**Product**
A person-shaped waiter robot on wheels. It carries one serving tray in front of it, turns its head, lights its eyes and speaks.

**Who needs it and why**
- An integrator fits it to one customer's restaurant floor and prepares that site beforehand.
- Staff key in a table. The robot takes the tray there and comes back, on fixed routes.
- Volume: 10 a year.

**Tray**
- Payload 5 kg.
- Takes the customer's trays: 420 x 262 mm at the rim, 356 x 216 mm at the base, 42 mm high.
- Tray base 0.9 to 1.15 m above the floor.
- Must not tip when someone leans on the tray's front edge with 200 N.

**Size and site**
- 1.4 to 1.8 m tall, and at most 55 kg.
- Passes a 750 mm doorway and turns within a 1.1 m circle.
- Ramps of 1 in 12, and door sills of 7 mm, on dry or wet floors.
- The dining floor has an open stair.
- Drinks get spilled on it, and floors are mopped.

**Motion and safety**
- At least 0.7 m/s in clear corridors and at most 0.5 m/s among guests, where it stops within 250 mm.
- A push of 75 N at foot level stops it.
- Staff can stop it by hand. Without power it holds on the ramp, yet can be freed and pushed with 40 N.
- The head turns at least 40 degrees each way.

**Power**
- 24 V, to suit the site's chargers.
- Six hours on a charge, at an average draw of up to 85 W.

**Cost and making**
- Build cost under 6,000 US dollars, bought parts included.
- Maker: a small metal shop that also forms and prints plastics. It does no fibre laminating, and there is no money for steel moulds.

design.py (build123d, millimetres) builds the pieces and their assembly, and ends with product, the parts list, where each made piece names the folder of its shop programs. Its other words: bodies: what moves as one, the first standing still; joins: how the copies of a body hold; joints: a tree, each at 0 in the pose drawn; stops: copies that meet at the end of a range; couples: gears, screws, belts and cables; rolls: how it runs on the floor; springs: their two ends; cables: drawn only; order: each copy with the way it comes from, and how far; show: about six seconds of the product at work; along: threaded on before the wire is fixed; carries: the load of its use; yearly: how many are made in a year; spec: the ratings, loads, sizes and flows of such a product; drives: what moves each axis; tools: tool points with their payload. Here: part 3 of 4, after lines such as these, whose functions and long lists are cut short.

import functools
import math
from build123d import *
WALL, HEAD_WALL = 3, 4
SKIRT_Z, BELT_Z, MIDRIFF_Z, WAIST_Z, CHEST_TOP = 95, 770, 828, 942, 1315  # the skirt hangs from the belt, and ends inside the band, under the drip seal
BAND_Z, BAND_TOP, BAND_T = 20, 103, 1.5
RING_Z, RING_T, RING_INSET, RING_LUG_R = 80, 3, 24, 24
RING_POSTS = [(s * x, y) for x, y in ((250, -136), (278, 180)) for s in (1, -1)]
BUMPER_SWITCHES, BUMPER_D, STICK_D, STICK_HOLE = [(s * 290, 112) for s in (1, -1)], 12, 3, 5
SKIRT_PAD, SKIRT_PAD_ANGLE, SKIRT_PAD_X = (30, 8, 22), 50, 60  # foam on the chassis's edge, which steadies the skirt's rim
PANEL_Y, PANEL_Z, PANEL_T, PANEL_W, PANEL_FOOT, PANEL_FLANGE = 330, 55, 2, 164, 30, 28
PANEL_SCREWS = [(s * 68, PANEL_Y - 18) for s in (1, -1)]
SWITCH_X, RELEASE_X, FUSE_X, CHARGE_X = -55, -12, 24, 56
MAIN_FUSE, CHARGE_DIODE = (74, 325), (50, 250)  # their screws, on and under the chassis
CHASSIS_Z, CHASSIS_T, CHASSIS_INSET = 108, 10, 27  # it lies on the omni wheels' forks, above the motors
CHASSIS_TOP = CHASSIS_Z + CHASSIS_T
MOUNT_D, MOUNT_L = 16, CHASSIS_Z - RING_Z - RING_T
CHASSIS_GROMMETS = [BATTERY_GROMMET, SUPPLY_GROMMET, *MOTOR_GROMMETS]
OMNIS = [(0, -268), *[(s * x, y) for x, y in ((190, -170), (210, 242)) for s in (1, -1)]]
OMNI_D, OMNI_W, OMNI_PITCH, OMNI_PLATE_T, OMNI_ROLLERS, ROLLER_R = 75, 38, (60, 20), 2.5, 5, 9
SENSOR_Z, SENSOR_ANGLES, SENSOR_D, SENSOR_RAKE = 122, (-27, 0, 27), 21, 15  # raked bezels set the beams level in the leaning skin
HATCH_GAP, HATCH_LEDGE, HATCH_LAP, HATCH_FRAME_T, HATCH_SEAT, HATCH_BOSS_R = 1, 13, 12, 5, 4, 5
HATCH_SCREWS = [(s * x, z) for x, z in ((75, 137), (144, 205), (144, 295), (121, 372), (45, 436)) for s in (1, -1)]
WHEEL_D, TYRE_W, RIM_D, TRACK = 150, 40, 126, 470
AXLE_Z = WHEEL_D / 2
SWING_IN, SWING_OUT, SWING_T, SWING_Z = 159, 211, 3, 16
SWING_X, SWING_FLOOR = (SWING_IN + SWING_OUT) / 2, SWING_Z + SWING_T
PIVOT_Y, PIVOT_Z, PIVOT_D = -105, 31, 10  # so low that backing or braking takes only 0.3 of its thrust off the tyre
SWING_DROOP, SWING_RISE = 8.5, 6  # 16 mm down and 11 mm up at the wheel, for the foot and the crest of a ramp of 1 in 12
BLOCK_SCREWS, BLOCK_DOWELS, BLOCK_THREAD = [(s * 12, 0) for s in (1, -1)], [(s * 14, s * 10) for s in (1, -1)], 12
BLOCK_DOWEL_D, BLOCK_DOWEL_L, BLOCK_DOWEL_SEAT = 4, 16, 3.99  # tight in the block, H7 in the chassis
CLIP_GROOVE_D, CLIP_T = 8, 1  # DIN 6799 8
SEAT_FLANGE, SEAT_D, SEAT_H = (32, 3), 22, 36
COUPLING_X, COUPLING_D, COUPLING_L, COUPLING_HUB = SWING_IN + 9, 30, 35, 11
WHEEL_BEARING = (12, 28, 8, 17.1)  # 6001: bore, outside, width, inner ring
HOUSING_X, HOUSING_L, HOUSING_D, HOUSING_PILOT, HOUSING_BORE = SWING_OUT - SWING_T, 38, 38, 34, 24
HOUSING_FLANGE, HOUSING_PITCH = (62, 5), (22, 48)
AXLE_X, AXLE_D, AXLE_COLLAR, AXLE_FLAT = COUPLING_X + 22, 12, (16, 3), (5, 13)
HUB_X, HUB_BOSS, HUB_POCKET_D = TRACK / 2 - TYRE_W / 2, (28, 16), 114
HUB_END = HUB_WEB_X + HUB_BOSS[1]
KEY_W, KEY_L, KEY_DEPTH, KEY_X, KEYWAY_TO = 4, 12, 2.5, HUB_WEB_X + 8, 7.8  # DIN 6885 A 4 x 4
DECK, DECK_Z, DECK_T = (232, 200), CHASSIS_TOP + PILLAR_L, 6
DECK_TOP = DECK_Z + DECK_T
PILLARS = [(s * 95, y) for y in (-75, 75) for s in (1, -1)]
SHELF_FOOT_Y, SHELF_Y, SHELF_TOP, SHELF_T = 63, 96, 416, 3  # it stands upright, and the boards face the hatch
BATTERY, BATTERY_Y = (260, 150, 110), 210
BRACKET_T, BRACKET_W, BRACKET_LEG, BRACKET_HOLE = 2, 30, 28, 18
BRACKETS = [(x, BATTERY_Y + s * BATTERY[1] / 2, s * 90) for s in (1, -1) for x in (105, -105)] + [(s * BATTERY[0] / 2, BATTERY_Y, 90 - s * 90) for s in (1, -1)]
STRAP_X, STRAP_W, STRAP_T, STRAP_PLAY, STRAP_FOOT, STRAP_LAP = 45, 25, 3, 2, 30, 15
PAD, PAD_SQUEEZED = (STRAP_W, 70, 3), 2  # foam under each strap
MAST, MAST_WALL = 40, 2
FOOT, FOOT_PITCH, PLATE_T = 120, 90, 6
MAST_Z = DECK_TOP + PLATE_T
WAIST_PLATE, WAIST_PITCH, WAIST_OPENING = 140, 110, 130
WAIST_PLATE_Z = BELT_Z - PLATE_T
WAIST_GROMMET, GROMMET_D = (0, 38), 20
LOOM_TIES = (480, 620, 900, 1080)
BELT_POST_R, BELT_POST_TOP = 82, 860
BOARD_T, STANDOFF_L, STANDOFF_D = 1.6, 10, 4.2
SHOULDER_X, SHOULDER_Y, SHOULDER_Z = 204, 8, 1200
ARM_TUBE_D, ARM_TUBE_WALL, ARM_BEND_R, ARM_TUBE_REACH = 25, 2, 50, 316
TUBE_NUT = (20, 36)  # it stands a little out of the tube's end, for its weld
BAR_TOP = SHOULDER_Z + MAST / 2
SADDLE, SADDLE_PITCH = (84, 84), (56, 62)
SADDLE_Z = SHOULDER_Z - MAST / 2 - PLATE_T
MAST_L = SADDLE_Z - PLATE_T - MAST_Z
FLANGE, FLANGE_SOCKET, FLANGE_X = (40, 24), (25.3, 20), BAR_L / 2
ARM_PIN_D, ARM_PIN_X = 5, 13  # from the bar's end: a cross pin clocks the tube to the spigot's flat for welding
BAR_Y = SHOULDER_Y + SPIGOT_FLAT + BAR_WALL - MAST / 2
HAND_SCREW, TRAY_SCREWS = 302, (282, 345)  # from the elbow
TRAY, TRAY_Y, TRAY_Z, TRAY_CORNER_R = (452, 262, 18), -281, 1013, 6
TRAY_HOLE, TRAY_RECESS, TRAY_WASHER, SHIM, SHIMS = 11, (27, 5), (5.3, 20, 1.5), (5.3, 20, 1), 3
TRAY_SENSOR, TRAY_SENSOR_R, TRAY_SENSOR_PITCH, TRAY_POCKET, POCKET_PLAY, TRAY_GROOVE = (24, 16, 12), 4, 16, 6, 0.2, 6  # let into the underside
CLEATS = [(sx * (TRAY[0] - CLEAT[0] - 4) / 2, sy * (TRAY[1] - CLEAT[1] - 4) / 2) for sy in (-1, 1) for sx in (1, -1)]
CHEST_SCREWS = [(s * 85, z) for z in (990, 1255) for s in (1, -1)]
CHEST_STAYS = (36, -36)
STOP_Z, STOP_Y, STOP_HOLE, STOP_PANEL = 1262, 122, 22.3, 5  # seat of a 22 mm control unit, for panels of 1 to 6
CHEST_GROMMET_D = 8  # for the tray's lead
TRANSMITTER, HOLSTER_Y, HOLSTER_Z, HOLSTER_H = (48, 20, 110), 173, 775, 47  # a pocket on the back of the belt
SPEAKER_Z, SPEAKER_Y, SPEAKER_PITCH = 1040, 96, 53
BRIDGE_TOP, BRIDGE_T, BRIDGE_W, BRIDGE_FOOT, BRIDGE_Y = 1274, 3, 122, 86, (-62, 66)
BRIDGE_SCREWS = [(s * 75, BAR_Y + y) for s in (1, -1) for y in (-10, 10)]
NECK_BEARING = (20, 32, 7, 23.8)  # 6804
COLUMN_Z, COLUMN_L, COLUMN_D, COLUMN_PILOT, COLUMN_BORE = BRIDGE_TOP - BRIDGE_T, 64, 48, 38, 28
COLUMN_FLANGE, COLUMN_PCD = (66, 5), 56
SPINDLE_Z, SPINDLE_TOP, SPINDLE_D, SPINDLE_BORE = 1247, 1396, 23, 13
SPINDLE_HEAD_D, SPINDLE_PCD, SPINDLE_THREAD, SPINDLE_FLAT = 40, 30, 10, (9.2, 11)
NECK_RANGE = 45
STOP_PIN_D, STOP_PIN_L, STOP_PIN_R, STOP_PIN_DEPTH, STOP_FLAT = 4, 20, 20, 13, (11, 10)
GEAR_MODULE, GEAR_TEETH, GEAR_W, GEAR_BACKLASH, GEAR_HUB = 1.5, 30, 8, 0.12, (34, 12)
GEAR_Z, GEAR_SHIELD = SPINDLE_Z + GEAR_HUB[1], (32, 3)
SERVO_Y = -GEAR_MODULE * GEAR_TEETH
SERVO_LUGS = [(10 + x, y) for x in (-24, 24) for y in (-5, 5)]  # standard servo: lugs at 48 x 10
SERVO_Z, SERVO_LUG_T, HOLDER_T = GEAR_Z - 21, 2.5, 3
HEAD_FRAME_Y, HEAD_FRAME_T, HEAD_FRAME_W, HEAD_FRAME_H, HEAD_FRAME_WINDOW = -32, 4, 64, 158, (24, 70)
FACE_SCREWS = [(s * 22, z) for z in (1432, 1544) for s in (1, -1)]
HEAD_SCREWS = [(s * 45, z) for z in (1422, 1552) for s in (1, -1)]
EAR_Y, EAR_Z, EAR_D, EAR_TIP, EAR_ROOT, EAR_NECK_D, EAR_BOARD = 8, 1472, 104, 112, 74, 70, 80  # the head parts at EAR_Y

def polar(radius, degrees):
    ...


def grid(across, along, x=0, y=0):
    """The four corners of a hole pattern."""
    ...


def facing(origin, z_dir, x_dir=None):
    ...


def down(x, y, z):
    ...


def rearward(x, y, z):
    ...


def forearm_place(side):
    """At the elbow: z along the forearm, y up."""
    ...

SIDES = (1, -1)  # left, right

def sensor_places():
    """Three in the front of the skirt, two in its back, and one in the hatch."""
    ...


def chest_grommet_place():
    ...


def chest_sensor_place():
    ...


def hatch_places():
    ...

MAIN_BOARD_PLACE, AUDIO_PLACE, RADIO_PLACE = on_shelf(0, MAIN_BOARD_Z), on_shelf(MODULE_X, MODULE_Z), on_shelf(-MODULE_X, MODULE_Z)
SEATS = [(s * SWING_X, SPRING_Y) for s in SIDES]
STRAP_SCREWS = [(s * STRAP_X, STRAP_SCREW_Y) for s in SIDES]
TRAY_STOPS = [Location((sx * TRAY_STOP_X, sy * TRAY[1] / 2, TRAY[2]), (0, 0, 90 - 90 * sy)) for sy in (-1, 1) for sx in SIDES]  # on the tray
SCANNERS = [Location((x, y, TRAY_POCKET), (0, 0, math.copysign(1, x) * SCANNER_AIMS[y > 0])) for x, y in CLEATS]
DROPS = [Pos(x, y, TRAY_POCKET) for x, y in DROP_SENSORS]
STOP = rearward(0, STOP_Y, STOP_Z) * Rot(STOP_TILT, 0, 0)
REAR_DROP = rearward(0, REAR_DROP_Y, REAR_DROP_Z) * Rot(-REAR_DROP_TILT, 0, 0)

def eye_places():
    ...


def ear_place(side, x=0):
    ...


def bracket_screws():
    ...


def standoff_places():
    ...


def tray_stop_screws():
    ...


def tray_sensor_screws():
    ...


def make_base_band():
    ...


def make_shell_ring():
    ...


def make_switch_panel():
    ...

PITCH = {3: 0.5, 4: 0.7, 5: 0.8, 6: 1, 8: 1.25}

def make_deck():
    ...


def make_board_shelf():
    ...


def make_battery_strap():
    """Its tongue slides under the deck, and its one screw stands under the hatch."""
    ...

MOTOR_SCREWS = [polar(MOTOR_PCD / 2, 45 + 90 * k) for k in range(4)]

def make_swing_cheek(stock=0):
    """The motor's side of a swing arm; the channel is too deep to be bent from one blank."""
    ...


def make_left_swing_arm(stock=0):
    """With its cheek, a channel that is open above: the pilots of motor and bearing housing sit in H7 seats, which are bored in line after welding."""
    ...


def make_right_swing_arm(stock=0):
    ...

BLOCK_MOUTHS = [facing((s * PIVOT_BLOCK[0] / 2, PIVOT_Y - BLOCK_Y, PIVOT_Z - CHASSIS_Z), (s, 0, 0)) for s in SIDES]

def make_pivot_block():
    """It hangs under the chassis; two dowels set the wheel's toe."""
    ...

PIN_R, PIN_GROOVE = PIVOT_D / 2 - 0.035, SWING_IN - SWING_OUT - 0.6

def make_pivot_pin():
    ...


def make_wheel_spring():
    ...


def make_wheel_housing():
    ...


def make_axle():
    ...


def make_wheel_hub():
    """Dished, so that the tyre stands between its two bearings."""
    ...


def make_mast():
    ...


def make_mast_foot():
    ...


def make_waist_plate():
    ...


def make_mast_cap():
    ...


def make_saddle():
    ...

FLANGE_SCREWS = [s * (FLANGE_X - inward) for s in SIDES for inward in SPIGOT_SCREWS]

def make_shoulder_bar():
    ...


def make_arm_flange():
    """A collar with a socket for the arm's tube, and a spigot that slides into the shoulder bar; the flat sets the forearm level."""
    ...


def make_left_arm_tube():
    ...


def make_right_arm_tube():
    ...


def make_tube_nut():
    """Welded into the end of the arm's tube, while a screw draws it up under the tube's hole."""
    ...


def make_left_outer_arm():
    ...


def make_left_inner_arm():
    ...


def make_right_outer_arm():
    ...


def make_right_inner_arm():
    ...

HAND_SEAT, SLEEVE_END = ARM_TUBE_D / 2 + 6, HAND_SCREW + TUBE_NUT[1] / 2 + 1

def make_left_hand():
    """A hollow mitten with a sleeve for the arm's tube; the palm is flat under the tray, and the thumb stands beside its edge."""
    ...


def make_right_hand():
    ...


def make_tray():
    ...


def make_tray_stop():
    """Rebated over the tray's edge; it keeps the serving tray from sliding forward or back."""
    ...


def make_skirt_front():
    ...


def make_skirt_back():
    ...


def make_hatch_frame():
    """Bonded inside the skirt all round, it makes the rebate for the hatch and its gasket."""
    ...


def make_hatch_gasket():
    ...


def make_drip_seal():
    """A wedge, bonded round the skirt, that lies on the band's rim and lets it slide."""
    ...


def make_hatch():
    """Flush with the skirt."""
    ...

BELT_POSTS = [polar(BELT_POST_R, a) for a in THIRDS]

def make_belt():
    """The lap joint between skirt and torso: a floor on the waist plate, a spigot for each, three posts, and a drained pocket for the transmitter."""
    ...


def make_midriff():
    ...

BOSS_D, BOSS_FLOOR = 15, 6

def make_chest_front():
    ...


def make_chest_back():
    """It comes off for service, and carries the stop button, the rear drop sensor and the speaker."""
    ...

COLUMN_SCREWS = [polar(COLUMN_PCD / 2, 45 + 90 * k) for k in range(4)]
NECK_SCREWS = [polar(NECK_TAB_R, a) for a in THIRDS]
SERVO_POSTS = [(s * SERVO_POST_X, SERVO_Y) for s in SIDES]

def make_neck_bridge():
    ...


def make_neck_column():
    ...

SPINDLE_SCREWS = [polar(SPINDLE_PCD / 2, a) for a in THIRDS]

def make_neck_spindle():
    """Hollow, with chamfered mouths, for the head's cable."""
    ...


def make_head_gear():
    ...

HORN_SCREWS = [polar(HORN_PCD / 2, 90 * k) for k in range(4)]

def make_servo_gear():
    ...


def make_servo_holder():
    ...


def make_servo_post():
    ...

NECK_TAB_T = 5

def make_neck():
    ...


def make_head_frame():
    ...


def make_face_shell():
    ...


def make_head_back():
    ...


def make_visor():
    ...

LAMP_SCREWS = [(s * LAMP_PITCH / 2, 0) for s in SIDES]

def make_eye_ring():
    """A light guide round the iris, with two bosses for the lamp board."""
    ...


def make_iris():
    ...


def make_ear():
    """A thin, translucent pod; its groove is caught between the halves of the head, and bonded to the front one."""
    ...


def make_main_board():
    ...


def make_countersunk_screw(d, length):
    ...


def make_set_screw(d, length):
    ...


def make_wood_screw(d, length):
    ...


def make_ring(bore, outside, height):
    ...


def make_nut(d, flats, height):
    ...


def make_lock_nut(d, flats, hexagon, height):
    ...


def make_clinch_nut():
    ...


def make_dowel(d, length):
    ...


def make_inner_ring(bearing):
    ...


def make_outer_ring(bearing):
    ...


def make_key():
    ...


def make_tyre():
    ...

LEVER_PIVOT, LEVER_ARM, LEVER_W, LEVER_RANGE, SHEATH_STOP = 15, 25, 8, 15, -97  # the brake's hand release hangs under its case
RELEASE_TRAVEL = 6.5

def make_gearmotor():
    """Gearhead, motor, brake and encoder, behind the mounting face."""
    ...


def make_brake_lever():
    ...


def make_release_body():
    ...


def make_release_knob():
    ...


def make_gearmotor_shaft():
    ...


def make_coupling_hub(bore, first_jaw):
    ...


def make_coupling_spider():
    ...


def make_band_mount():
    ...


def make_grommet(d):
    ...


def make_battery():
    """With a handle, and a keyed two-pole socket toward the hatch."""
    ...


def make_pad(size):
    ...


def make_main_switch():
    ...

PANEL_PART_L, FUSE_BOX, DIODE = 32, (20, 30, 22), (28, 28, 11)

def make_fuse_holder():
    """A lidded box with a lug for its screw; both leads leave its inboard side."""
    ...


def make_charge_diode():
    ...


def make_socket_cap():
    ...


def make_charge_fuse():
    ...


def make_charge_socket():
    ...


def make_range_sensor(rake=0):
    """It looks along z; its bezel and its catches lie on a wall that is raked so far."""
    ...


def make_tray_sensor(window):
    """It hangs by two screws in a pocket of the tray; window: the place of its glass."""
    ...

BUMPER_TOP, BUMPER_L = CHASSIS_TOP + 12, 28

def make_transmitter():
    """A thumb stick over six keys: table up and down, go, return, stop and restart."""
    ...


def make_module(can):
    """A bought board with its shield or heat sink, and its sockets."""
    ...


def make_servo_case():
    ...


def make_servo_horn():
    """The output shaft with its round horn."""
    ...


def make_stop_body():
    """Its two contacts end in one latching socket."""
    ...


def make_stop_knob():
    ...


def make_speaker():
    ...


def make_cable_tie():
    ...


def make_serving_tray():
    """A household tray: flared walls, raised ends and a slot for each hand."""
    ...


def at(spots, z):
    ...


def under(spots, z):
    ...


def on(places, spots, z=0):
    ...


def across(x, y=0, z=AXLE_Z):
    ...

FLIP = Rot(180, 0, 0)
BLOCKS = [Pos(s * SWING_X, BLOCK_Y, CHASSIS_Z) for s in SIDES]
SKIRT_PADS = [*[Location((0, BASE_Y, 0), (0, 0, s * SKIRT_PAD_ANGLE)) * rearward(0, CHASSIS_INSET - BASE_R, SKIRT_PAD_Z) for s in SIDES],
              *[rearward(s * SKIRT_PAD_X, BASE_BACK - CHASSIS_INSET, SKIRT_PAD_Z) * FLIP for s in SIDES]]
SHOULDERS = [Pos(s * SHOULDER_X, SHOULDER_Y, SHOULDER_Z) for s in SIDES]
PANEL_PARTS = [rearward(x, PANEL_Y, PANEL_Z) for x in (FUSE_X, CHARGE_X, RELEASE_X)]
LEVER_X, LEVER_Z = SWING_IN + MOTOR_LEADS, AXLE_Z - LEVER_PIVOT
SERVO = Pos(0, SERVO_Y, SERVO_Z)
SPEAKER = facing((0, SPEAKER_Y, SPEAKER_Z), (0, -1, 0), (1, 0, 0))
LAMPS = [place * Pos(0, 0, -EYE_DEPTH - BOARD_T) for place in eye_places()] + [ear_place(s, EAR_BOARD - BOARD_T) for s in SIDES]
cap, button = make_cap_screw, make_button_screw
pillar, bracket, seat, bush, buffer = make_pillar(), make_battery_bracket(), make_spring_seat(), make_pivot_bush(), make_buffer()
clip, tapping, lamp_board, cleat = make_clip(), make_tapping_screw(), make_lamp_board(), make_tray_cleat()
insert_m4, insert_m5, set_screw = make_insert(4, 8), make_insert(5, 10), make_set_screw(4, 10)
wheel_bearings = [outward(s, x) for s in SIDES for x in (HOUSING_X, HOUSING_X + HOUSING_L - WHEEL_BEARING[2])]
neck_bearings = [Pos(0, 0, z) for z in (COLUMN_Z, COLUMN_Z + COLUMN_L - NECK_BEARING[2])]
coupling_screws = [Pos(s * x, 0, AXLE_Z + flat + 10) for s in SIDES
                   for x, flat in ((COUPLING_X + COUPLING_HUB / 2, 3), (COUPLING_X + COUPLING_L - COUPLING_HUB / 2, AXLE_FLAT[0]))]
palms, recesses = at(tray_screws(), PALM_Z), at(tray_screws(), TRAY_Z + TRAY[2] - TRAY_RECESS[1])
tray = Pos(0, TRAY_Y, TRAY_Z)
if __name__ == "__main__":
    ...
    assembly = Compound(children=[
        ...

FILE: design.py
        *[p * make_nut(BUMPER_D, 17, 4) for p in under(BUMPER_SWITCHES, CHASSIS_Z) + at(BUMPER_SWITCHES, CHASSIS_TOP)],  # Sensor nut
        *[p * make_pivot_block() for p in BLOCKS],  # Pivot block
        *[p * mouth * bush for p in BLOCKS for mouth in BLOCK_MOUTHS],  # Pivot bush
        *[p * make_dowel(BLOCK_DOWEL_D, BLOCK_DOWEL_L) for p in on(BLOCKS, BLOCK_DOWELS, -BLOCK_DOWEL_L / 2)],  # Block dowel
        *[p * cap(6, 20) for p in on(BLOCKS, BLOCK_SCREWS, CHASSIS_T)],  # Block screw
        *[p * make_pivot_pin() for p in across(SWING_OUT, PIVOT_Y, PIVOT_Z)],  # Pivot pin
        *[p * clip for p in across(SWING_OUT + PIN_GROOVE - CLIP_T, PIVOT_Y, PIVOT_Z)],  # Pivot clip
        *[p * buffer for p in under(SEATS, CHASSIS_Z - SEAT_H)],  # Buffer
        Pos(SWING_X, 0, AXLE_Z) * make_left_swing_arm(),  # Left swing arm-1
        Pos(-SWING_X, 0, AXLE_Z) * make_right_swing_arm(),  # Right swing arm-1
        *[Pos(s * (SWING_IN + SWING_T / 2) - SWING_T / 2, 0, AXLE_Z) * Location(Plane.YZ) * make_swing_cheek() for s in SIDES],  # Swing cheek
        *[p * make_gearmotor() for p in across(SWING_IN)],  # Gearmotor
        *[p * make_gearmotor_shaft() for p in across(SWING_IN)],  # Gearmotor shaft
        *[p * make_brake_lever() for p in across(LEVER_X, 0, LEVER_Z)],  # Brake lever
        *[p * cap(4, 8) for p in on(across(SWING_IN + SWING_T), MOTOR_SCREWS)],  # Motor screw
        *[p * make_coupling_hub(8, 0) for p in across(COUPLING_X)],  # Motor coupling
        *[p * make_coupling_spider() for p in across(COUPLING_X + COUPLING_HUB)],  # Coupling spider
        *[p * FLIP * make_coupling_hub(AXLE_D, 60) for p in across(COUPLING_X + COUPLING_L)],  # Axle coupling
        *[p * set_screw for p in coupling_screws],  # Coupling screw
        *[p * make_wheel_housing() for p in across(HOUSING_X)],  # Wheel housing
        *[p * cap(4, 12) for p in on(across(SWING_OUT + HOUSING_FLANGE[1]), grid(*HOUSING_PITCH))],  # Housing screw
        *[p * FLIP * make_clinch_nut() for p in on(across(HOUSING_X), grid(*HOUSING_PITCH))],  # Housing nut
        *[p * make_outer_ring(WHEEL_BEARING) for p in wheel_bearings],  # Wheel bearing
        *[p * make_inner_ring(WHEEL_BEARING) for p in wheel_bearings],  # Wheel bearing inner
        *[p * make_axle() for p in across(AXLE_X)],  # Axle
        *[p * clip for p in across(HOUSING_X - CLIP_T)],  # Axle clip
        *[p * Pos(AXLE_D / 2 - KEY_DEPTH, 0, 0) * make_key() for p in across(KEY_X)],  # Key
        *[p * make_wheel_hub() for p in across(HUB_X)],  # Wheel hub
        *[p * make_tyre() for p in across(TRACK / 2)],  # Tyre
        *[p * make_ring(4.3, 20, 1.5) for p in across(HUB_END)],  # Wheel washer
        *[p * cap(4, 12) for p in across(HUB_END + 1.5)],  # Wheel screw
        *[p * seat for p in at(SEATS, SWING_FLOOR) + under(SEATS, CHASSIS_Z)],  # Spring seat
        *[p * button(5, 20) for p in under(SEATS, SWING_Z) + at(SEATS, CHASSIS_TOP)],  # Seat screw
        *[p * make_wheel_spring() for p in at(SEATS, SWING_FLOOR + SEAT_FLANGE[1])],  # Wheel spring
        Pos(0, BATTERY_Y, CHASSIS_TOP) * make_battery(),  # Battery-1
        *[Location((x, y, CHASSIS_TOP), (0, 0, a)) * bracket for x, y, a in BRACKETS],  # Battery bracket
        *[p * cap(5, 12) for p in at(bracket_screws(), CHASSIS_TOP + BRACKET_T)],  # Bracket screw
        *[Pos(s * STRAP_X, BATTERY_Y, CHASSIS_TOP + BATTERY[2] + PAD_SQUEEZED) * make_pad(PAD) for s in SIDES],  # Battery pad
        *[Pos(s * STRAP_X, 0, CHASSIS_TOP) * make_battery_strap() for s in SIDES],  # Battery strap
        *[p * cap(5, 12) for p in at(STRAP_SCREWS, CHASSIS_TOP + STRAP_T)],  # Strap screw
        *[p * pillar for p in at(PILLARS, CHASSIS_TOP)],  # Pillar
        *[p * cap(6, 20) for p in under(PILLARS, CHASSIS_Z) + at(PILLARS[:2], DECK_TOP) + at(PILLARS[2:], DECK_TOP + SHELF_T)],  # Pillar screw
        Pos(0, 0, DECK_Z) * make_deck(),  # Deck-1
        Pos(0, 0, DECK_TOP) * make_board_shelf(),  # Board shelf-1
        *[p * make_ring(3, STANDOFF_D, STANDOFF_L) for p in standoff_places()],  # Standoff
        MAIN_BOARD_PLACE * make_main_board(),  # Main board-1
        RADIO_PLACE * make_module((28, 18, 5)),  # Radio-1
        AUDIO_PLACE * make_module((22, 16, 11)),  # Amplifier-1
        *[p * Pos(0, 0, STANDOFF_L + BOARD_T) * cap(3, 6) for p in standoff_places()],  # Board screw
        Pos(0, 0, DECK_TOP) * make_mast_foot(),  # Mast foot-1
        Pos(0, 0, MAST_Z) * make_mast(),  # Mast-1
        Pos(0, 0, WAIST_PLATE_Z) * make_waist_plate(),  # Waist plate-1
        Pos(0, BAR_Y, MAST_Z + MAST_L) * make_mast_cap(),  # Mast cap-1
        *[p * cap(8, 25) for p in at(grid(FOOT_PITCH, FOOT_PITCH), MAST_Z)],  # Mast bolt
        *[p * make_ring(8.4, 16, 1.6) for p in under(grid(FOOT_PITCH, FOOT_PITCH), DECK_Z)],  # Mast washer
        *[p * make_lock_nut(8, 13, 6.8, 9.2) for p in under(grid(FOOT_PITCH, FOOT_PITCH), DECK_Z - 1.6)],  # Mast nut
        *[p * make_grommet(GROMMET_D) for p in at(CHASSIS_GROMMETS, CHASSIS_TOP) + at([WAIST_GROMMET], BELT_Z)],  # Grommet
        *[Pos(0, 0, z) * make_cable_tie() for z in LOOM_TIES],  # Cable tie
        *[p * make_band_mount() for p in at(RING_POSTS, RING_Z + RING_T)],  # Band mount
        Pos(0, 0, RING_Z) * make_shell_ring(),  # Shell ring-1
        Pos(0, 0, BAND_Z) * make_base_band(),  # Base band-1
        *[p * cap(5, 8) for p in under(RING_POSTS, RING_Z)],  # Ring screw
        *[p * make_pad(SKIRT_PAD) for p in SKIRT_PADS],  # Skirt pad
        Pos(0, 0, 0) * make_switch_panel(),  # Switch panel-1
        *[p * button(5, 10) for p in under(PANEL_SCREWS, CHASSIS_Z - PANEL_T)],  # Panel screw
        rearward(SWITCH_X, PANEL_Y, PANEL_Z) * make_main_switch(),  # Main switch-1
        Pos(*MAIN_FUSE, CHASSIS_TOP) * make_fuse_holder(),  # Fuse holder-1
        Pos(*MAIN_FUSE, CHASSIS_TOP + 3) * cap(5, 12),  # Fuse screw-1
        down(*CHARGE_DIODE, CHASSIS_Z) * make_charge_diode(),  # Charge diode-1
        down(*CHARGE_DIODE, CHASSIS_Z - DIODE[2]) * button(5, 20),  # Diode screw-1
        PANEL_PARTS[0] * make_charge_fuse(),  # Charge fuse-1
        PANEL_PARTS[1] * make_charge_socket(),  # Charge socket-1
        PANEL_PARTS[1] * make_socket_cap(),  # Socket cap-1
        PANEL_PARTS[2] * make_release_body(),  # Brake release-1
        PANEL_PARTS[2] * make_release_knob(),  # Release knob-1
        *[p * Pos(0, 0, -PANEL_T - 3) * make_nut(16, 19, 3) for p in PANEL_PARTS],  # Panel nut
        Pos(0, 0, 0) * make_skirt_front(),  # Skirt front-1
        Pos(0, 0, 0) * make_skirt_back(),  # Skirt back-1
        Pos(0, 0, 0) * make_hatch_frame(),  # Hatch frame-1
        Pos(0, 0, 0) * make_hatch_gasket(),  # Hatch gasket-1

        Pos(0, 0, 0) * make_drip_seal(),  # Drip seal-1
        *[p * make_range_sensor(SENSOR_RAKE) for p in sensor_places()],  # Range sensor
        *[p * Pos(0, 0, -HATCH_SEAT) * insert_m4 for p in hatch_places()],  # Hatch insert
        Pos(0, 0, 0) * make_hatch(),  # Hatch-1
        *[p * Pos(0, 0, -0.2) * make_countersunk_screw(4, 12) for p in hatch_places()],  # Hatch screw
        Pos(0, 0, 0) * make_belt(),  # Belt-1
        *[p * cap(5, 12) for p in at(grid(WAIST_PITCH, WAIST_PITCH), BELT_Z + WALL)],  # Belt screw
        *[p * insert_m5 for p in at(BELT_POSTS, BELT_POST_TOP)],  # Belt insert
        Pos(0, HOLSTER_Y, HOLSTER_Z) * make_transmitter(),  # Transmitter-1
        Pos(0, 0, 0) * make_midriff(),  # Midriff-1
        *[p * cap(5, 12) for p in at(BELT_POSTS, BELT_POST_TOP + WALL)],  # Waist screw
        Pos(0, BAR_Y, SADDLE_Z) * make_saddle(),  # Saddle-1
        Pos(0, BAR_Y, SHOULDER_Z) * make_shoulder_bar(),  # Shoulder bar-1
        *[p * button(6, 12) for p in at(grid(*SADDLE_PITCH, 0, BAR_Y), SADDLE_Z + PLATE_T)],  # Saddle screw
        *[facing((s * FLANGE_X, SHOULDER_Y, SHOULDER_Z), (s, 0, 0), (0, 1, 0)) * make_arm_flange() for s in SIDES],  # Arm flange
        *[rearward(x, BAR_Y + MAST / 2, SHOULDER_Z) * cap(8, 16) for x in FLANGE_SCREWS],  # Flange screw
        *[rearward(s * (FLANGE_X + ARM_PIN_X), SHOULDER_Y - FLANGE[0] / 2, SHOULDER_Z) * make_ring(3, ARM_PIN_D, FLANGE[0]) for s in SIDES],  # Arm pin
        SHOULDERS[0] * make_left_arm_tube(),  # Left arm tube-1
        SHOULDERS[1] * make_right_arm_tube(),  # Right arm tube-1
        SHOULDERS[0] * make_left_inner_arm(),  # Left inner arm-1
        SHOULDERS[0] * make_left_outer_arm(),  # Left outer arm-1
        SHOULDERS[1] * make_right_inner_arm(),  # Right inner arm-1
        SHOULDERS[1] * make_right_outer_arm(),  # Right outer arm-1
        forearm_place(1) * make_left_hand(),  # Left hand-1
        forearm_place(-1) * make_right_hand(),  # Right hand-1
        *[forearm_place(s) * facing((0, HAND_SEAT, HAND_SCREW), (0, 1, 0)) * cap(4, 16) for s in SIDES],  # Hand screw
        *[forearm_place(s) * Pos(0, (ARM_TUBE_D - TUBE_NUT[0]) / 2 - ARM_TUBE_WALL, HAND_SCREW) * make_tube_nut() for s in SIDES],  # Tube nut
        *[p * insert_m5 for p in palms],  # Hand insert
        tray * make_tray(),  # Tray-1
        *[p * Pos(0, 0, k * SHIM[2]) * make_ring(*SHIM) for k in range(SHIMS) for p in palms],  # Tray shim
        *[p * make_ring(*TRAY_WASHER) for p in recesses],  # Tray washer
        *[p * Pos(0, 0, TRAY_WASHER[2]) * button(5, 25) for p in recesses],  # Tray screw
        *[tray * p * make_tray_sensor(rearward(0, -TRAY_SENSOR[1] / 2, 3 - TRAY_SENSOR[2])) for p in SCANNERS],  # Tray scanner
        *[tray * p * make_tray_sensor(Pos(0, 0, -TRAY_SENSOR[2])) for p in DROPS],  # Drop sensor
        *[p * FLIP * make_wood_screw(3, 20) for p in on([tray], tray_sensor_screws(), TRAY_POCKET - TRAY_SENSOR[2] + 0.1)],  # Sensor screw
        *[p * cleat for p in on([tray], CLEATS, TRAY[2])],  # Tray cleat
        *[p * FLIP * make_wood_screw(4, 25) for p in on([tray], CLEATS, TRAY_POCKET + 0.1)],  # Cleat screw
        *[tray * p * make_tray_stop() for p in TRAY_STOPS],  # Tray stop
        *[p * FLIP * make_wood_screw(3, 30) for p in on([tray], tray_stop_screws(), 0.1)],  # Stop screw
        tray * Pos(0, 0, TRAY[2]) * make_serving_tray(),  # Serving tray-1
        Pos(0, 0, 0) * make_chest_front(),  # Chest front-1
        chest_sensor_place() * make_range_sensor(),  # Chest sensor-1
        chest_grommet_place() * make_grommet(CHEST_GROMMET_D),  # Chest grommet-1
        Pos(0, 0, 0) * make_chest_back(),  # Chest back-1
        REAR_DROP * make_range_sensor(),  # Rear drop sensor-1
        *[p * insert_m4 for p in [rearward(x, SHOULDER_Y, z) for x, z in CHEST_SCREWS] + [rearward(x, BAR_Y - MAST / 2, SHOULDER_Z) for x in CHEST_STAYS]],  # Chest insert
        *[rearward(x, BAR_Y + MAST / 2, SHOULDER_Z) * cap(4, 50) for x in CHEST_STAYS],  # Stay screw
        *[rearward(x, SHOULDER_Y + BOSS_FLOOR, z) * cap(4, 16) for x, z in CHEST_SCREWS],  # Chest screw
        STOP * make_stop_body(),  # Stop button-1
        STOP * make_stop_knob(),  # Stop knob-1
        STOP * Pos(0, 0, -STOP_PANEL - 4) * make_nut(22, 27, 4),  # Stop nut-1
        SPEAKER * make_speaker(),  # Speaker-1
        *[p * tapping for p in on([SPEAKER], grid(SPEAKER_PITCH, SPEAKER_PITCH), 2)],  # Speaker screw
        Pos(0, 0, BAR_TOP) * make_neck_bridge(),  # Neck bridge-1
        *[p * cap(4, 8) for p in at(BRIDGE_SCREWS, BAR_TOP + BRIDGE_T)],  # Bridge screw
        Pos(0, 0, COLUMN_Z) * make_neck_column(),  # Neck column-1
        *[p * cap(3, 8) for p in at(COLUMN_SCREWS, BRIDGE_TOP + COLUMN_FLANGE[1])],  # Column screw
        *[p * make_outer_ring(NECK_BEARING) for p in neck_bearings],  # Neck bearing
        *[p * make_inner_ring(NECK_BEARING) for p in neck_bearings],  # Neck bearing inner
        Pos(0, 0, SPINDLE_Z) * make_neck_spindle(),  # Neck spindle-1
        Pos(0, STOP_PIN_R, COLUMN_Z + COLUMN_L - STOP_PIN_DEPTH) * make_dowel(STOP_PIN_D, STOP_PIN_L),  # Stop pin-1
        Pos(0, 0, SPINDLE_Z) * make_head_gear(),  # Head gear-1
        rearward(0, SPINDLE_FLAT[0] + 8, SPINDLE_Z + GEAR_HUB[1] / 2) * make_set_screw(4, 8),  # Gear screw-1
        SERVO * make_servo_case(),  # Servo-1
        SERVO * make_servo_horn(),  # Servo horn-1
        Location((0, SERVO_Y, GEAR_Z), (0, 0, 90)) * make_servo_gear(),  # Servo gear-1
        *[p * cap(3, 12) for p in on([Pos(0, SERVO_Y, GEAR_Z)], HORN_SCREWS, GEAR_W)],  # Horn screw
        SERVO * Pos(0, 0, -HOLDER_T) * make_servo_holder(),  # Servo holder-1
        *[p * cap(3, 6) for p in on([SERVO], SERVO_LUGS, SERVO_LUG_T)],  # Servo screw
        *[p * make_servo_post() for p in at(SERVO_POSTS, SERVO_Z)],  # Servo post
        *[p * cap(4, 10) for p in under(SERVO_POSTS, SERVO_Z - HOLDER_T) + at(SERVO_POSTS, BRIDGE_TOP)],  # Post screw
        Pos(0, 0, 0) * make_neck(),  # Neck-1
        *[p * cap(3, 8) for p in at(NECK_SCREWS, BRIDGE_TOP + NECK_TAB_T)],  # Neck screw
        Pos(0, 0, SPINDLE_TOP) * make_head_frame(),  # Head frame-1
        *[p * cap(4, 12) for p in at(SPINDLE_SCREWS, SPINDLE_TOP + HEAD_FRAME_T)],  # Frame screw
        Pos(0, 0, 0) * make_face_shell(),  # Face shell-1
        Pos(0, 0, 0) * make_head_back(),  # Head back-1
        *[p * insert_m4 for p in [rearward(x, EAR_Y, z) for x, z in HEAD_SCREWS] + [rearward(x, HEAD_FRAME_Y, z) for x, z in FACE_SCREWS]],  # Head insert
        *[rearward(x, HEAD_FRAME_Y + HEAD_FRAME_T, z) * cap(4, 12) for x, z in FACE_SCREWS],  # Face screw
        *[rearward(x, EAR_Y + BOSS_FLOOR, z) * cap(4, 16) for x, z in HEAD_SCREWS],  # Head screw
        Pos(0, 0, 0) * make_visor(),  # Visor-1
        *[p * make_eye_ring() for p in eye_places()],  # Eye ring
        *[p * make_iris() for p in eye_places()],  # Iris
        *[ear_place(s) * make_ear() for s in SIDES],  # Ear
        *[p * lamp_board for p in LAMPS],  # Lamp board
        *[p * FLIP * tapping for p in on(LAMPS, LAMP_SCREWS)],  # Lamp screw
    ])


# ================================================================ product
def each(name, first, last=None):
    return [f"{name}-{k}" for k in range(first, (last or first) + 1)]


def of_side(k, **counts):
    """The copies on the left (k = 1) or right (k = 2) of pieces that each side has so many of."""
    return [c for name, n in counts.items() for c in each(name.replace("_", " "), (k - 1) * n + 1, k * n)]


def made(material, finish, *names):
    return {name: {"folder": name.lower().replace(" ", "_"), "material": material, "finish": finish} for name in names}


def standard(size, *names):
    return {name: {"bought": size} for name in names}


def unit(name, material, finish, grams, **more):
    return {"bought": name, "material": material, "finish": finish, "grams": grams, **more}


def thread(male, d, start, end, pitch=None):
    return {"male": male, "d": d, "pitch": pitch or PITCH[d], "from": list(start), "to": list(end)}


def put(copies, way=None, travel=40):
    copies = [copies] if isinstance(copies, str) else copies
    return {"put": copies, "from": list(way), "travel": travel} if way else {"put": copies}


def group(name, *steps):
    return {"group": name, "steps": list(steps)}


def cable(d, colour, *points):
    """A point is (x, y, z) on the frame, or (body, (x, y, z))."""
    marks = [p if len(tuple(p)) == 2 else ("frame", p) for p in points]
    spots = [Vector(p) for _, p in marks]
    legs = [(b - a).normalized() for a, b in zip(spots, spots[1:])]
    ways = [(a + b).normalized() for a, b in zip(legs[:1] + legs, legs + legs[-1:])]
    return {"d": d, "finish": f"{colour} rubber", "through": [[m[0], list(p), list(w)] for m, p, w in zip(marks, spots, ways)]}


def bundle(d, colours, *points):
    """Single cores that lie close round one way, one of each colour."""
    middle, aside, cores = cable(d, colours[0], *points)["through"], Vector(2, 0, 1), [[] for _ in colours]
    spots = [polar(d / 2 / math.sin(math.pi / len(cores)), 360 * k / len(cores)) for k in range(len(cores))]
    for body_name, point, way in middle:
        aside = (aside - Vector(way) * aside.dot(Vector(way))).normalized()
        for core, (u, v) in zip(cores, spots):
            core.append([body_name, list(Vector(point) + aside * u + Vector(way).cross(aside) * v), way])
    return [{"d": d, "finish": f"{shade} rubber", "through": core} for shade, core in zip(colours, cores)]


def twin(d, colour, *points):
    """Two cores side by side, the way out and a black way back."""
    return bundle(d, (colour, "black"), *points)


ABOVE, BELOW, BEHIND, AHEAD = (0, 0, 1), (0, 0, -1), (0, 1, 0), (0, -1, 0)
HANDS = ((1, 1, "left"), (2, -1, "right"))
ALU, ALU_SHEET, STEEL = "aluminium 6061-T6", "aluminium 5052-H32", "mild steel S235"
GEARMOTOR = "DC gear motor 42 mm, 24 V 35 W 2.1 A, 61:1, 102 rpm, with magnetic encoder and spring-applied brake 24 V 5 W 0.04 N m with hand release lever"
OMNI_WHEEL = "rigid plate castor with double-row omni wheel 75 mm, rubber rollers, 108 high, 50 kg"
RELEASE = "locking pull knob M16 with twin Bowden cables and a normally closed contact"
ZONE_SENSOR = "time-of-flight sensor, 8 x 8 zones over 60 x 60 degrees, 3.5 m, 5 V 60 mA"
COUPLING = "jaw coupling D30 L35, bores 8 and 12, 7 N m"
SERVO_NAME = "standard servo 6 V, 30 kg cm, metal gears, with 25-tooth round horn"
STOP_NAME = "emergency stop button 22 mm, twist release, two normally closed contacts, 24 V 5 A"

PIECES = {
    **made(ALU, "aluminium", "Chassis", "Deck", "Pillar", "Guide post", "Pivot block", "Spring seat", "Wheel housing", "Wheel hub",
           "Neck column", "Neck spindle", "Head gear", "Servo post"),
    **made(ALU_SHEET, "aluminium", "Board shelf"),
    **made(STEEL, "zinc steel", "Left swing arm", "Right swing arm", "Swing cheek", "Battery bracket", "Battery strap", "Switch panel",
           "Neck bridge", "Servo holder", "Head frame"),
    **made(STEEL, "dark grey paint", "Mast", "Mast foot", "Waist plate", "Mast cap", "Saddle", "Shoulder bar", "Arm flange",
           "Left arm tube", "Right arm tube", "Tube nut"),
    **made(STEEL, "#c8161e paint", "Base band", "Shell ring"),
    **made("steel C45", "blackened steel", "Axle", "Pivot pin"),
    **made("phosphor bronze", "bronze", "Pivot bush"),
    **made("spring steel", "blackened steel", "Wheel spring"),
    **made("acetal (POM)", "white plastic", "Servo gear"),
    **made("ABS", "#101216 paint", "Skirt front", "Skirt back"),
    **made("PA12", "black plastic", "Hatch frame"),
    **made("PA12", "#101216 paint", "Hatch", "Chest front", "Chest back", "Neck", "Left inner arm", "Left outer arm", "Right inner arm", "Right outer arm"),
    **made("PA12", "#c8161e paint", "Belt", "Left hand", "Right hand"),
    **made("PA12", "#f2f2f4 paint", "Midriff", "Face shell", "Head back"),
    **made("PA12", "#fff8ff plastic", "Ear"),
    **made("PA12", "#9db4ff plastic", "Eye ring"),
    **made("resin", "#14161f plastic", "Visor"),
    **made("resin", "#2a3699 plastic", "Iris"),
    **made("plywood", "teak", "Tray"),
    **made("beech", "teak", "Tray cleat", "Tray stop"),
    **made("FR4", "green", "Main board", "Lamp board"),
    **standard("ISO4762 M3x6", "Board screw", "Servo screw"),
    **standard("ISO4762 M3x8", "Column screw", "Neck screw"),
    **standard("ISO4762 M3x12", "Horn screw"),
    **standard("ISO4762 M4x8", "Motor screw", "Bridge screw"),
    **standard("ISO4762 M4x10", "Post screw"),
    **standard("ISO4762 M4x12", "Wheel screw", "Housing screw", "Guide screw", "Frame screw", "Face screw"),
    **standard("ISO4762 M4x16", "Chest screw", "Head screw", "Hand screw"),
    **standard("ISO4762 M4x20", "Guide post screw"),
    **standard("ISO4762 M4x50", "Stay screw"),
    **standard("ISO4762 M5x8", "Ring screw"),
    **standard("ISO4762 M5x12", "Fuse screw", "Bracket screw", "Strap screw", "Belt screw", "Waist screw"),
    **standard("ISO4762 M6x20", "Pillar screw", "Block screw"),
    **standard("ISO4762 M8x16", "Flange screw"),
    **standard("ISO4762 M8x25", "Mast bolt"),
    **standard("ISO7380 M5x10", "Omni screw", "Panel screw"),
    **standard("ISO7380 M5x20", "Seat screw", "Diode screw"),
    **standard("ISO7380 M5x25", "Tray screw"),
    **standard("ISO7380 M6x12", "Saddle screw"),
    **standard("ISO10642 M4x12", "Hatch screw"),
    **standard("ISO4026 M4x8", "Gear screw"),
    **standard("ISO4026 M4x10", "Coupling screw"),
    **standard("TAPPING 2.9x9.5", "Speaker screw", "Lamp screw"),
    **standard("WOOD 3x20", "Sensor screw"),
    **standard("WOOD 3x30", "Stop screw"),
    **standard("WOOD 4x25", "Cleat screw"),
    **standard("CLINCH M4", "Housing nut"),
    **standard("ISO7040 M8", "Mast nut"),
    **standard("ISO7089 M8", "Mast washer"),
    **standard("DIN6799 8", "Pivot clip", "Axle clip"),
    **standard("INSERT M4x8", "Hatch insert", "Chest insert", "Head insert"),
    **standard("INSERT M5x10", "Belt insert", "Hand insert"),
    **standard("STANDOFF M3x10", "Standoff"),
    **standard("BEARING 6001", "Wheel bearing", "Wheel bearing inner"),
    **standard("BEARING 6804", "Neck bearing", "Neck bearing inner"),
    "Omni fork": unit(OMNI_WHEEL, "steel", "zinc steel", 140),
    "Omni wheel": unit(OMNI_WHEEL, "PA6", "grey rubber", 130),
    "Gearmotor": unit(GEARMOTOR, "steel", "steel", 750, threads=[thread(False, 4, (x, y, 0), (x, y, -6)) for x, y in MOTOR_SCREWS]),
    "Gearmotor shaft": unit(GEARMOTOR, "steel", "steel", 15),
    "Brake lever": unit(GEARMOTOR, "steel", "zinc steel", 7),
    "Brake release": unit(RELEASE, "brass", "chrome", 45, threads=[thread(True, 16, (0, 0, 0), (0, 0, -10), 1)]),
    "Release knob": unit(RELEASE, "PA6", "yellow plastic", 12),
    "Motor coupling": unit(COUPLING, "aluminium", "aluminium", 24, threads=[thread(False, 4, (4, 0, COUPLING_HUB / 2), (COUPLING_D / 2, 0, COUPLING_HUB / 2))]),
    "Axle coupling": unit(COUPLING, "aluminium", "aluminium", 22, threads=[thread(False, 4, (6, 0, COUPLING_HUB / 2), (COUPLING_D / 2, 0, COUPLING_HUB / 2))]),
    "Coupling spider": unit(COUPLING, "TPU", "red plastic", 4),
    "Stop pin": unit("hardened dowel pin ISO 8734 4 m6 x 20", "bearing steel 100Cr6", "steel", 2),
    "Block dowel": unit("hardened dowel pin ISO 8734 4 m6 x 16", "bearing steel 100Cr6", "steel", 1.6),
    "Arm pin": unit("slotted spring pin ISO 8752 5 x 40", "spring steel", "blackened steel", 4),
    "Key": unit("parallel key DIN 6885 A 4x4x12", "steel", "steel", 1.4),
    "Tyre": unit("solid rubber tyre 150 x 40, bore 126", "rubber", "black rubber", 240),
    "Wheel washer": unit("penny washer 4.3 x 20 x 1.5", "steel", "zinc steel", 3.5),
    "Tray washer": unit("penny washer 5.3 x 20 x 1.5", "stainless steel 304", "steel", 3.5),
    "Tray shim": unit("shim washer 5.3 x 20 x 1", "stainless steel 304", "steel", 2.3),
    "Band mount": unit("rubber bobbin mount 16 x 25, M5 stud and nut, 4 N/mm in shear", "rubber NR", "black rubber", 11,
                       threads=[thread(False, 5, (0, 0, 0), (0, 0, 7)), thread(True, 5, (0, 0, MOUNT_L), (0, 0, MOUNT_L + 10))]),
    "Buffer": unit("cylindrical rubber buffer 16 x 13 with M5 stud, 70 Shore A, 100 N/mm", "rubber", "black rubber", 5, threads=[thread(True, 5, (0, 0, 0), (0, 0, -7))]),
    "Grommet": unit("push-in cable grommet 20 mm", "rubber", "black rubber", 1.5),
    "Chest grommet": unit("push-in cable grommet 8 mm", "rubber", "black rubber", 0.5),
    "Cable tie": unit("cable tie 4.8 x 200", "PA6", "black plastic", 1.2, flexible=True),
    "Battery": unit("LiFePO4 battery 24 V 24 Ah of 32 cells 32700, with protection circuit and thermistor", "ABS", "#23406e plastic", 6000),
    "Battery pad": unit("self-adhesive EPDM foam tape 25 x 3, 70 long", "foam", "black rubber", 0.8),
    "Skirt pad": unit("self-adhesive EPDM foam block 30 x 8, 22 thick", "foam", "black rubber", 1),
    "Hatch gasket": unit("self-adhesive closed-cell EPDM foam tape 12 x 2, 1.3 m, notched at the screws", "foam", "black rubber", 5),
    "Drip seal": unit("EPDM wedge profile 15 x 5, 2.2 m, trimmed to the band", "rubber EPDM", "black rubber", 45),
    "Main switch": unit("sealed snap-in rocker switch 30 x 22, 24 V 20 A, with insulated receptacles", "PA6", "black plastic", 14),
    "Fuse holder": unit("sealed blade fuse holder with 15 A 32 V fuse", "PA6", "black plastic", 20),
    "Charge diode": unit("potted Schottky blocking diode 60 V 15 A, insulated base, with insulated receptacles", "aluminium", "black plastic", 20),
    "Socket cap": unit("tethered rubber cap for a GX16 socket", "rubber", "black rubber", 2),
    "Charge fuse": unit("sealed panel fuse holder M16 with 5 A fast ceramic fuse 6.3 x 32", "PA6", "black plastic", 12, threads=[thread(True, 16, (0, 0, 0), (0, 0, -10), 1)]),
    "Charge socket": unit("GX16 three-pole charging socket with shrouded female contacts, 29 V 5 A", "zinc", "chrome", 12, threads=[thread(True, 16, (0, 0, 0), (0, 0, -10), 1)]),
    "Panel nut": unit("panel nut M16 x 1", "brass", "chrome", 3, threads=[thread(False, 16, (0, 0, 0), (0, 0, 3), 1)]),
    "Range sensor": unit("sealed snap-in ultrasonic range sensor 21 mm, bezel raked 15 degrees, 60 degree beam, 5 V 15 mA", "ABS", "#3a3d42 plastic", 12),
    "Chest sensor": unit(f"snap-in 21 mm {ZONE_SENSOR}", "ABS", "#101216 plastic", 10),
    "Rear drop sensor": unit(f"snap-in 21 mm {ZONE_SENSOR}", "ABS", "#101216 plastic", 10),
    "Drop sensor": unit(f"flat {ZONE_SENSOR}, RS-485 in and out", "ABS", "black plastic", 6),
    "Tray scanner": unit("solid-state line range sensor, 100 degree fan, 25 to 600 mm, 5 V 50 mA, RS-485 in and out", "ABS", "black plastic", 6),
    "Guide sensor": unit("magnetic guide sensor with fork and marker reading, serial output, 5 V 120 mA", "ABS", "black plastic", 180),
    "Bumper switch": unit("sealed wobble-stick limit switch M12, normally closed, trips at 2 mm", "brass", "chrome", 20,
                          threads=[thread(True, BUMPER_D, (0, 0, -4), (0, 0, -BUMPER_L), 1)]),
    "Sensor nut": unit("panel nut M12 x 1", "brass", "chrome", 4, threads=[thread(False, BUMPER_D, (0, 0, 0), (0, 0, 4), 1)]),
    "Transmitter": unit("433 MHz hand transmitter with thumb stick and six keys, self-contained", "ABS", "black plastic", 95),
    "Radio": unit("433 MHz serial radio module 5 V 0.5 W", "FR4", "blue plastic", 14),
    "Amplifier": unit("voice player and amplifier module 5 V 3 W", "FR4", "blue plastic", 16),
    "Servo": unit(SERVO_NAME, "aluminium", "black plastic", 62),
    "Servo horn": unit(SERVO_NAME, "aluminium", "aluminium", 7, threads=[thread(False, 3, (x, y, GEAR_Z - SERVO_Z), (x, y, GEAR_Z - SERVO_Z - 5)) for x, y in HORN_SCREWS]),
    "Stop button": unit(STOP_NAME, "PA6", "yellow plastic", 30, threads=[thread(True, 22, (0, 0, 0), (0, 0, -18), 1)]),
    "Stop knob": unit(STOP_NAME, "PA6", "red plastic", 12),
    "Stop nut": unit("panel nut M22 x 1", "PA6", "black plastic", 2, threads=[thread(False, 22, (0, 0, 0), (0, 0, 4), 1)]),
    "Speaker": unit("loudspeaker 64 mm, 4 ohm 3 W", "steel", "black plastic", 95),
    "Serving tray": unit("household serving tray 420 x 262", "melamine", "white plastic", 380, prop=True),
}

# Set screws, wheel screws and the screws of motors, omni wheels, pillars and gears are fitted with threadlocker.
JOINS = [
    # MIG welds
    *[[c, "Mast-1", "weld"] for c in ("Mast foot-1", "Waist plate-1", "Mast cap-1")],
    ["Saddle-1", "Shoulder bar-1", "weld"],
    *[[c, f"{hand.title()} arm tube-1", "weld"] for k, _, hand in HANDS for c in of_side(k, Arm_flange=1, Tube_nut=1)],
    ["Shell ring-1", "Base band-1", "weld"],
    *[[f"Swing cheek-{k}", f"{hand.title()} swing arm-1", "weld"] for k, _, hand in HANDS],
    # The pin is driven before the flange is welded, in a jig that holds the spigot and the forearm
    *[[f"Arm pin-{k}", f"Arm flange-{k}", "press"] for k in (1, 2)],
    # A hot-air weld with ABS rod, with the halves clamped round the belt's spigot and to a plywood former at the rim
    ["Skirt front-1", "Skirt back-1", "weld"],
    *[[c, f"Pivot block-{k}", "press"] for k in (1, 2) for c in of_side(k, Pivot_bush=2, Block_dowel=2)],
    *[[c, f"Axle-{k}", "press"] for k in (1, 2) for c in of_side(k, Wheel_bearing_inner=2)],
    *[[c, "Neck spindle-1", "press"] for c in each("Neck bearing inner", 1, 2)], ["Stop pin-1", "Neck column-1", "press"],
    # Nuts and standoffs are clinched, inserts are melted in on their knurls, and grommets are held by their own spring
    *[[c, f"{hand.title()} swing arm-1", "press"] for k, _, hand in HANDS for c in of_side(k, Housing_nut=4)],
    *[[c, "Board shelf-1", "press"] for c in each("Standoff", 1, 16)],
    *[[c, "Hatch frame-1", "press"] for c in each("Hatch insert", 1, len(HATCH_SCREWS))],
    *[[c, "Belt-1", "press"] for c in each("Belt insert", 1, 3)],
    *[[c, "Chest front-1", "press"] for c in each("Chest insert", 1, 6)],
    *[[c, "Face shell-1", "press"] for c in each("Head insert", 1, 8)],
    *[[c, f"{hand.title()} hand-1", "press"] for k, _, hand in HANDS for c in of_side(k, Hand_insert=2)],
    *[[c, "Chassis-1", "press"] for c in each("Grommet", 1, 4)], ["Grommet-5", "Waist plate-1", "press"],
    ["Chest grommet-1", "Chest front-1", "press"], ["Socket cap-1", "Charge socket-1", "press"],
    *[[c, "Skirt front-1", "snap"] for c in each("Range sensor", 1, 3)], *[[c, "Skirt back-1", "snap"] for c in each("Range sensor", 4, 5)],
    ["Range sensor-6", "Hatch-1", "snap"], ["Chest sensor-1", "Chest front-1", "snap"], ["Rear drop sensor-1", "Chest back-1", "snap"],
    ["Main switch-1", "Switch panel-1", "snap"],
    *[[c, "Belt-1", "glue"] for c in ("Skirt front-1", "Skirt back-1")], ["Hatch frame-1", "Skirt back-1", "glue"],
    *[[c, "Chassis-1", "glue"] for c in each("Skirt pad", 1, 4)],
    *[["Drip seal-1", c, "glue"] for c in ("Skirt front-1", "Skirt back-1")], ["Hatch gasket-1", "Hatch frame-1", "glue"],
    *[[f"Battery pad-{k}", f"Battery strap-{k}", "glue"] for k in (1, 2)],
    *[[f"Tyre-{k}", f"Wheel hub-{k}", "glue"] for k in (1, 2)],
    *[[f"{hand} {a}-1", f"{hand} {b}-1", "glue"] for hand in ("Left", "Right") for a, b in (("inner arm", "arm tube"), ("outer arm", "arm tube"), ("outer arm", "inner arm"))],
    *[[c, "Tray-1", "glue"] for c in each("Tray cleat", 1, 4) + each("Tray stop", 1, 4)],
    *[[c, "Visor-1", "glue"] for c in ("Face shell-1", "Eye ring-1", "Eye ring-2")],
    *[[f"Iris-{k}", f"Eye ring-{k}", "glue"] for k in (1, 2)],
    *[[c, "Face shell-1", "glue"] for c in each("Ear", 1, 2)],
    *[[c, "Mast-1", "tie"] for c in each("Cable tie", 1, len(LOOM_TIES))],
    ["Serving tray-1", "Tray-1", "rests"], ["Transmitter-1", "Belt-1", "rests"],
]

BODIES = {
    "frame": [],
    **{f"{hand} swing": [f"{hand.title()} swing arm-1", *of_side(k, Gearmotor=1, Motor_screw=4, Wheel_housing=1, Housing_screw=4, Housing_nut=4, Wheel_bearing=2,
                                                                 Swing_cheek=1, Spring_seat=1, Seat_screw=1, Pivot_pin=1, Pivot_clip=1)] for k, _, hand in HANDS},
    **{f"{hand} wheel": of_side(k, Axle=1, Axle_clip=1, Key=1, Wheel_hub=1, Tyre=1, Wheel_washer=1, Wheel_screw=1, Wheel_bearing_inner=2, Gearmotor_shaft=1,
                                Motor_coupling=1, Coupling_spider=1, Axle_coupling=1, Coupling_screw=2) for k, _, hand in HANDS},
    **{f"omni wheel {k}": each("Omni wheel", k) for k in (1, 2, 3, 4, 5)},
    "release": ["Release knob-1"],
    **{f"{hand} brake lever": each("Brake lever", k) for k, _, hand in HANDS},
    "head": ["Neck spindle-1", "Head gear-1", "Gear screw-1", "Head frame-1", "Face shell-1", "Head back-1", "Visor-1",
             *each("Neck bearing inner", 1, 2), *each("Frame screw", 1, 3), *each("Head insert", 1, 8), *each("Face screw", 1, 4), *each("Head screw", 1, 4),
             *each("Eye ring", 1, 2), *each("Iris", 1, 2), *each("Ear", 1, 2), *each("Lamp board", 1, 4), *each("Lamp screw", 1, 8)],
    "servo output": ["Servo horn-1", "Servo gear-1", *each("Horn screw", 1, 4)],
}


def hinge(name, parent, point, axis, **more):
    return {"name": name, "type": "hinge", "on": parent, "moves": name, "at": list(point), "axis": list(axis), **more}


JOINTS = [
    *[hinge(f"{hand} swing", "frame", (s * SWING_X, PIVOT_Y, PIVOT_Z), (1, 0, 0), range=[-SWING_DROOP, SWING_RISE]) for _, s, hand in HANDS],
    *[hinge(f"{hand} wheel", f"{hand} swing", (s * TRACK / 2, 0, AXLE_Z), (1, 0, 0)) for _, s, hand in HANDS],
    *[hinge(f"omni wheel {k}", "frame", (x, y, OMNI_D / 2), (1, 0, 0)) for k, (x, y) in enumerate(OMNIS, 1)],
    # Pulled, the knob locks and lifts both brakes without current, and its contact bars driving; about 25 N then push the robot
    {"name": "release", "type": "slide", "on": "frame", "moves": "release", "at": [RELEASE_X, PANEL_Y, PANEL_Z], "axis": list(BEHIND),
     "range": [0, RELEASE_TRAVEL], "holds_by": ["Brake release-1", "Release knob-1"]},
    *[hinge(f"{hand} brake lever", f"{hand} swing", (s * LEVER_X, 0, LEVER_Z), (0, -s, 0), range=[0, LEVER_RANGE]) for _, s, hand in HANDS],
    hinge("neck", "frame", (0, 0, COLUMN_Z + COLUMN_L), ABOVE, range=[-NECK_RANGE, NECK_RANGE], moves="head"),
    # The servo itself turns 180 degrees, of which the neck uses 90
    hinge("servo output", "frame", (0, SERVO_Y, GEAR_Z), ABOVE),
]


def drive_unit(k, s, hand):
    """Each bearing is pressed on by its inner ring, and the housing slides over the first before the second goes on."""
    out, inward, mine = (s, 0, 0), (-s, 0, 0), functools.partial(of_side, k)
    bearing = lambda j: each("Wheel bearing", 2 * k - j) + each("Wheel bearing inner", 2 * k - j)
    return group(
        f"{hand} drive", put(f"{hand.title()} swing arm-1"), put(mine(Swing_cheek=1), inward), put(mine(Housing_nut=4), inward, 15),
        put(mine(Gearmotor=1, Gearmotor_shaft=1, Brake_lever=1), inward), put(mine(Motor_screw=4), out, 70),
        put(mine(Motor_coupling=1, Coupling_spider=1, Axle_coupling=1), out, 60), put(each("Coupling screw", 2 * k - 1), ABOVE),
        group(f"{hand} axle", put(mine(Axle=1)), put(bearing(0), inward, 70), put(mine(Wheel_housing=1), inward, 70), put(bearing(1), inward),
              put(mine(Axle_clip=1), BELOW), put(mine(Key=1), ABOVE)),
        put(f"@{hand} axle", out), put(mine(Housing_screw=4), out, 70), put(each("Coupling screw", 2 * k), ABOVE),
        group(f"{hand} tyre", put(mine(Wheel_hub=1)), put(mine(Tyre=1), out, 60)), put(f"@{hand} tyre", out, 60),
        put(mine(Wheel_washer=1), out), put(mine(Wheel_screw=1), out),
        put(mine(Spring_seat=1), ABOVE, 60), put(mine(Seat_screw=1), BELOW), put(mine(Wheel_spring=1), ABOVE, 60))


def arm(k, s, hand):
    name, along = hand.title(), forearm_place(s).z_axis.direction
    return group(
        f"{hand} arm", put(f"{name} arm tube-1"), put(each("Arm flange", k), (-s, 0, 0)), put(each("Arm pin", k), BEHIND, 50), put(each("Tube nut", k), along),
        put(f"{name} inner arm-1", (-s, 0, 0), 210), put(f"{name} outer arm-1", (s, 0, 0), 100),
        group(f"{hand} hand", put(f"{name} hand-1"), put(of_side(k, Hand_insert=2), ABOVE)),
        put(f"@{hand} hand", along, 100), put(each("Hand screw", k), ABOVE, 60))


def lamp(k):
    back = -LAMPS[k - 1].z_axis.direction
    return put(each("Lamp board", k), back), put(of_side(k, Lamp_screw=2), back)


def one_by_one(name, places, travel=40):
    return [put(each(name, k), place.z_axis.direction, travel) for k, place in enumerate(places, 1)]


# Service: boards and battery go in last, through the hatch; servo and stop button lie behind the chest's back, the lamps behind the head's.
ORDER = [
    put("Chassis-1"), put(each("Grommet", 1, 4), ABOVE),
    *[step for k in (1, 2) for step in (
        group(f"pivot {k}", put(each("Pivot block", k)), put(each("Pivot bush", 2 * k - 1), (1, 0, 0)), put(each("Pivot bush", 2 * k), (-1, 0, 0)),
              put(of_side(k, Block_dowel=2), ABOVE)),
        put(f"@pivot {k}", BELOW))],
    put(each("Block screw", 1, 4), ABOVE),
    put(each("Spring seat", 3, 4), BELOW, 70), put(each("Seat screw", 3, 4), ABOVE), put(each("Buffer", 1, 2), BELOW, 50),
    put(each("Pillar", 1, 4), ABOVE), put(each("Pillar screw", 1, 4), BELOW, 80),
    *[step for k, s, hand in HANDS for step in (
        drive_unit(k, s, hand), put(f"@{hand} drive", BELOW, 120), put(each("Pivot pin", k), (s, 0, 0), 70), put(each("Pivot clip", k), BELOW))],
    *[step for k in (1, 2) for step in (
        group(f"bumper switch {k}", put(each("Bumper switch", k)), put(each("Sensor nut", k), BELOW)), put(f"@bumper switch {k}", BELOW))],
    put(each("Sensor nut", 3, 4), ABOVE),
    put(each("Guide post", 1, 2), BELOW), put(each("Guide post screw", 1, 2), ABOVE), put("Guide sensor-1", BELOW), put(each("Guide screw", 1, 2), BELOW),
    put("Charge diode-1", BELOW), put("Diode screw-1", BELOW), put("Fuse holder-1", ABOVE), put("Fuse screw-1", ABOVE),
    put("Switch panel-1", BELOW), put(each("Panel screw", 1, 2), BELOW, 90),
    put(["Main switch-1", "Charge fuse-1", "Charge socket-1"], BEHIND), put(["Brake release-1", "Release knob-1"], BEHIND, 60),
    put(each("Panel nut", 1, 3), AHEAD, 50), put("Socket cap-1", BEHIND),
    *[put(each("Skirt pad", k), -place.z_axis.direction) for k, place in enumerate(SKIRT_PADS, 1)],
    put(each("Band mount", 1, 4), BELOW),
    group("band", put("Base band-1"), put("Shell ring-1", ABOVE)), put("@band", BELOW, 120), put(each("Ring screw", 1, 4), BELOW, 70),
    *[put(of_side(k, Omni_fork=1, Omni_wheel=1), BELOW, 110) for k in (1, 2, 3, 4, 5)], put(each("Omni screw", 1, 20), BELOW, 110),
    put(each("Battery bracket", 1, 6), ABOVE), put(each("Bracket screw", 1, 6), ABOVE),
    group("mast", put("Mast-1"), put("Mast foot-1", BELOW), put("Waist plate-1", ABOVE, 450), put("Mast cap-1", ABOVE)),

    group("deck", put("Deck-1"), put("@mast", ABOVE), put(each("Mast bolt", 1, 4), ABOVE), put(each("Mast washer", 1, 4), BELOW),
          put(each("Mast nut", 1, 4), BELOW), put("Grommet-5", ABOVE)),
    put("@deck", ABOVE, 80), put(each("Pillar screw", 5, 6), ABOVE),
    group("shelf", put("Board shelf-1"), put(each("Standoff", 1, 16), AHEAD)), put("@shelf", BEHIND, 60), put(each("Pillar screw", 7, 8), ABOVE),
    {"put": each("Cable tie", 1, len(LOOM_TIES)), "in_place": "tied"},
    group("hatch frame", put("Hatch frame-1"), *one_by_one("Hatch insert", hatch_places())),
    group("belt", put("Belt-1"), put(each("Belt insert", 1, 3), ABOVE)),
    group("skirt", put("Skirt back-1"), put("@hatch frame", AHEAD, 360), put("@belt", ABOVE), put("Skirt front-1", AHEAD),
          *one_by_one("Range sensor", sensor_places()[:-1]), put("Drip seal-1", BELOW), put("Hatch gasket-1", BEHIND)),
    put("@skirt", ABOVE, 1100), put(each("Belt screw", 1, 4), ABOVE, 100),
    put("Midriff-1", ABOVE, 360), put(each("Waist screw", 1, 3), ABOVE, 120),
    group("shoulders", put("Shoulder bar-1"), put("Saddle-1", BELOW)), put("@shoulders", ABOVE), put(each("Saddle screw", 1, 4), ABOVE),
    *[step for k, s, hand in HANDS for step in (arm(k, s, hand), put(f"@{hand} arm", (s, 0, 0), 100), put(of_side(k, Flange_screw=2), BEHIND))],
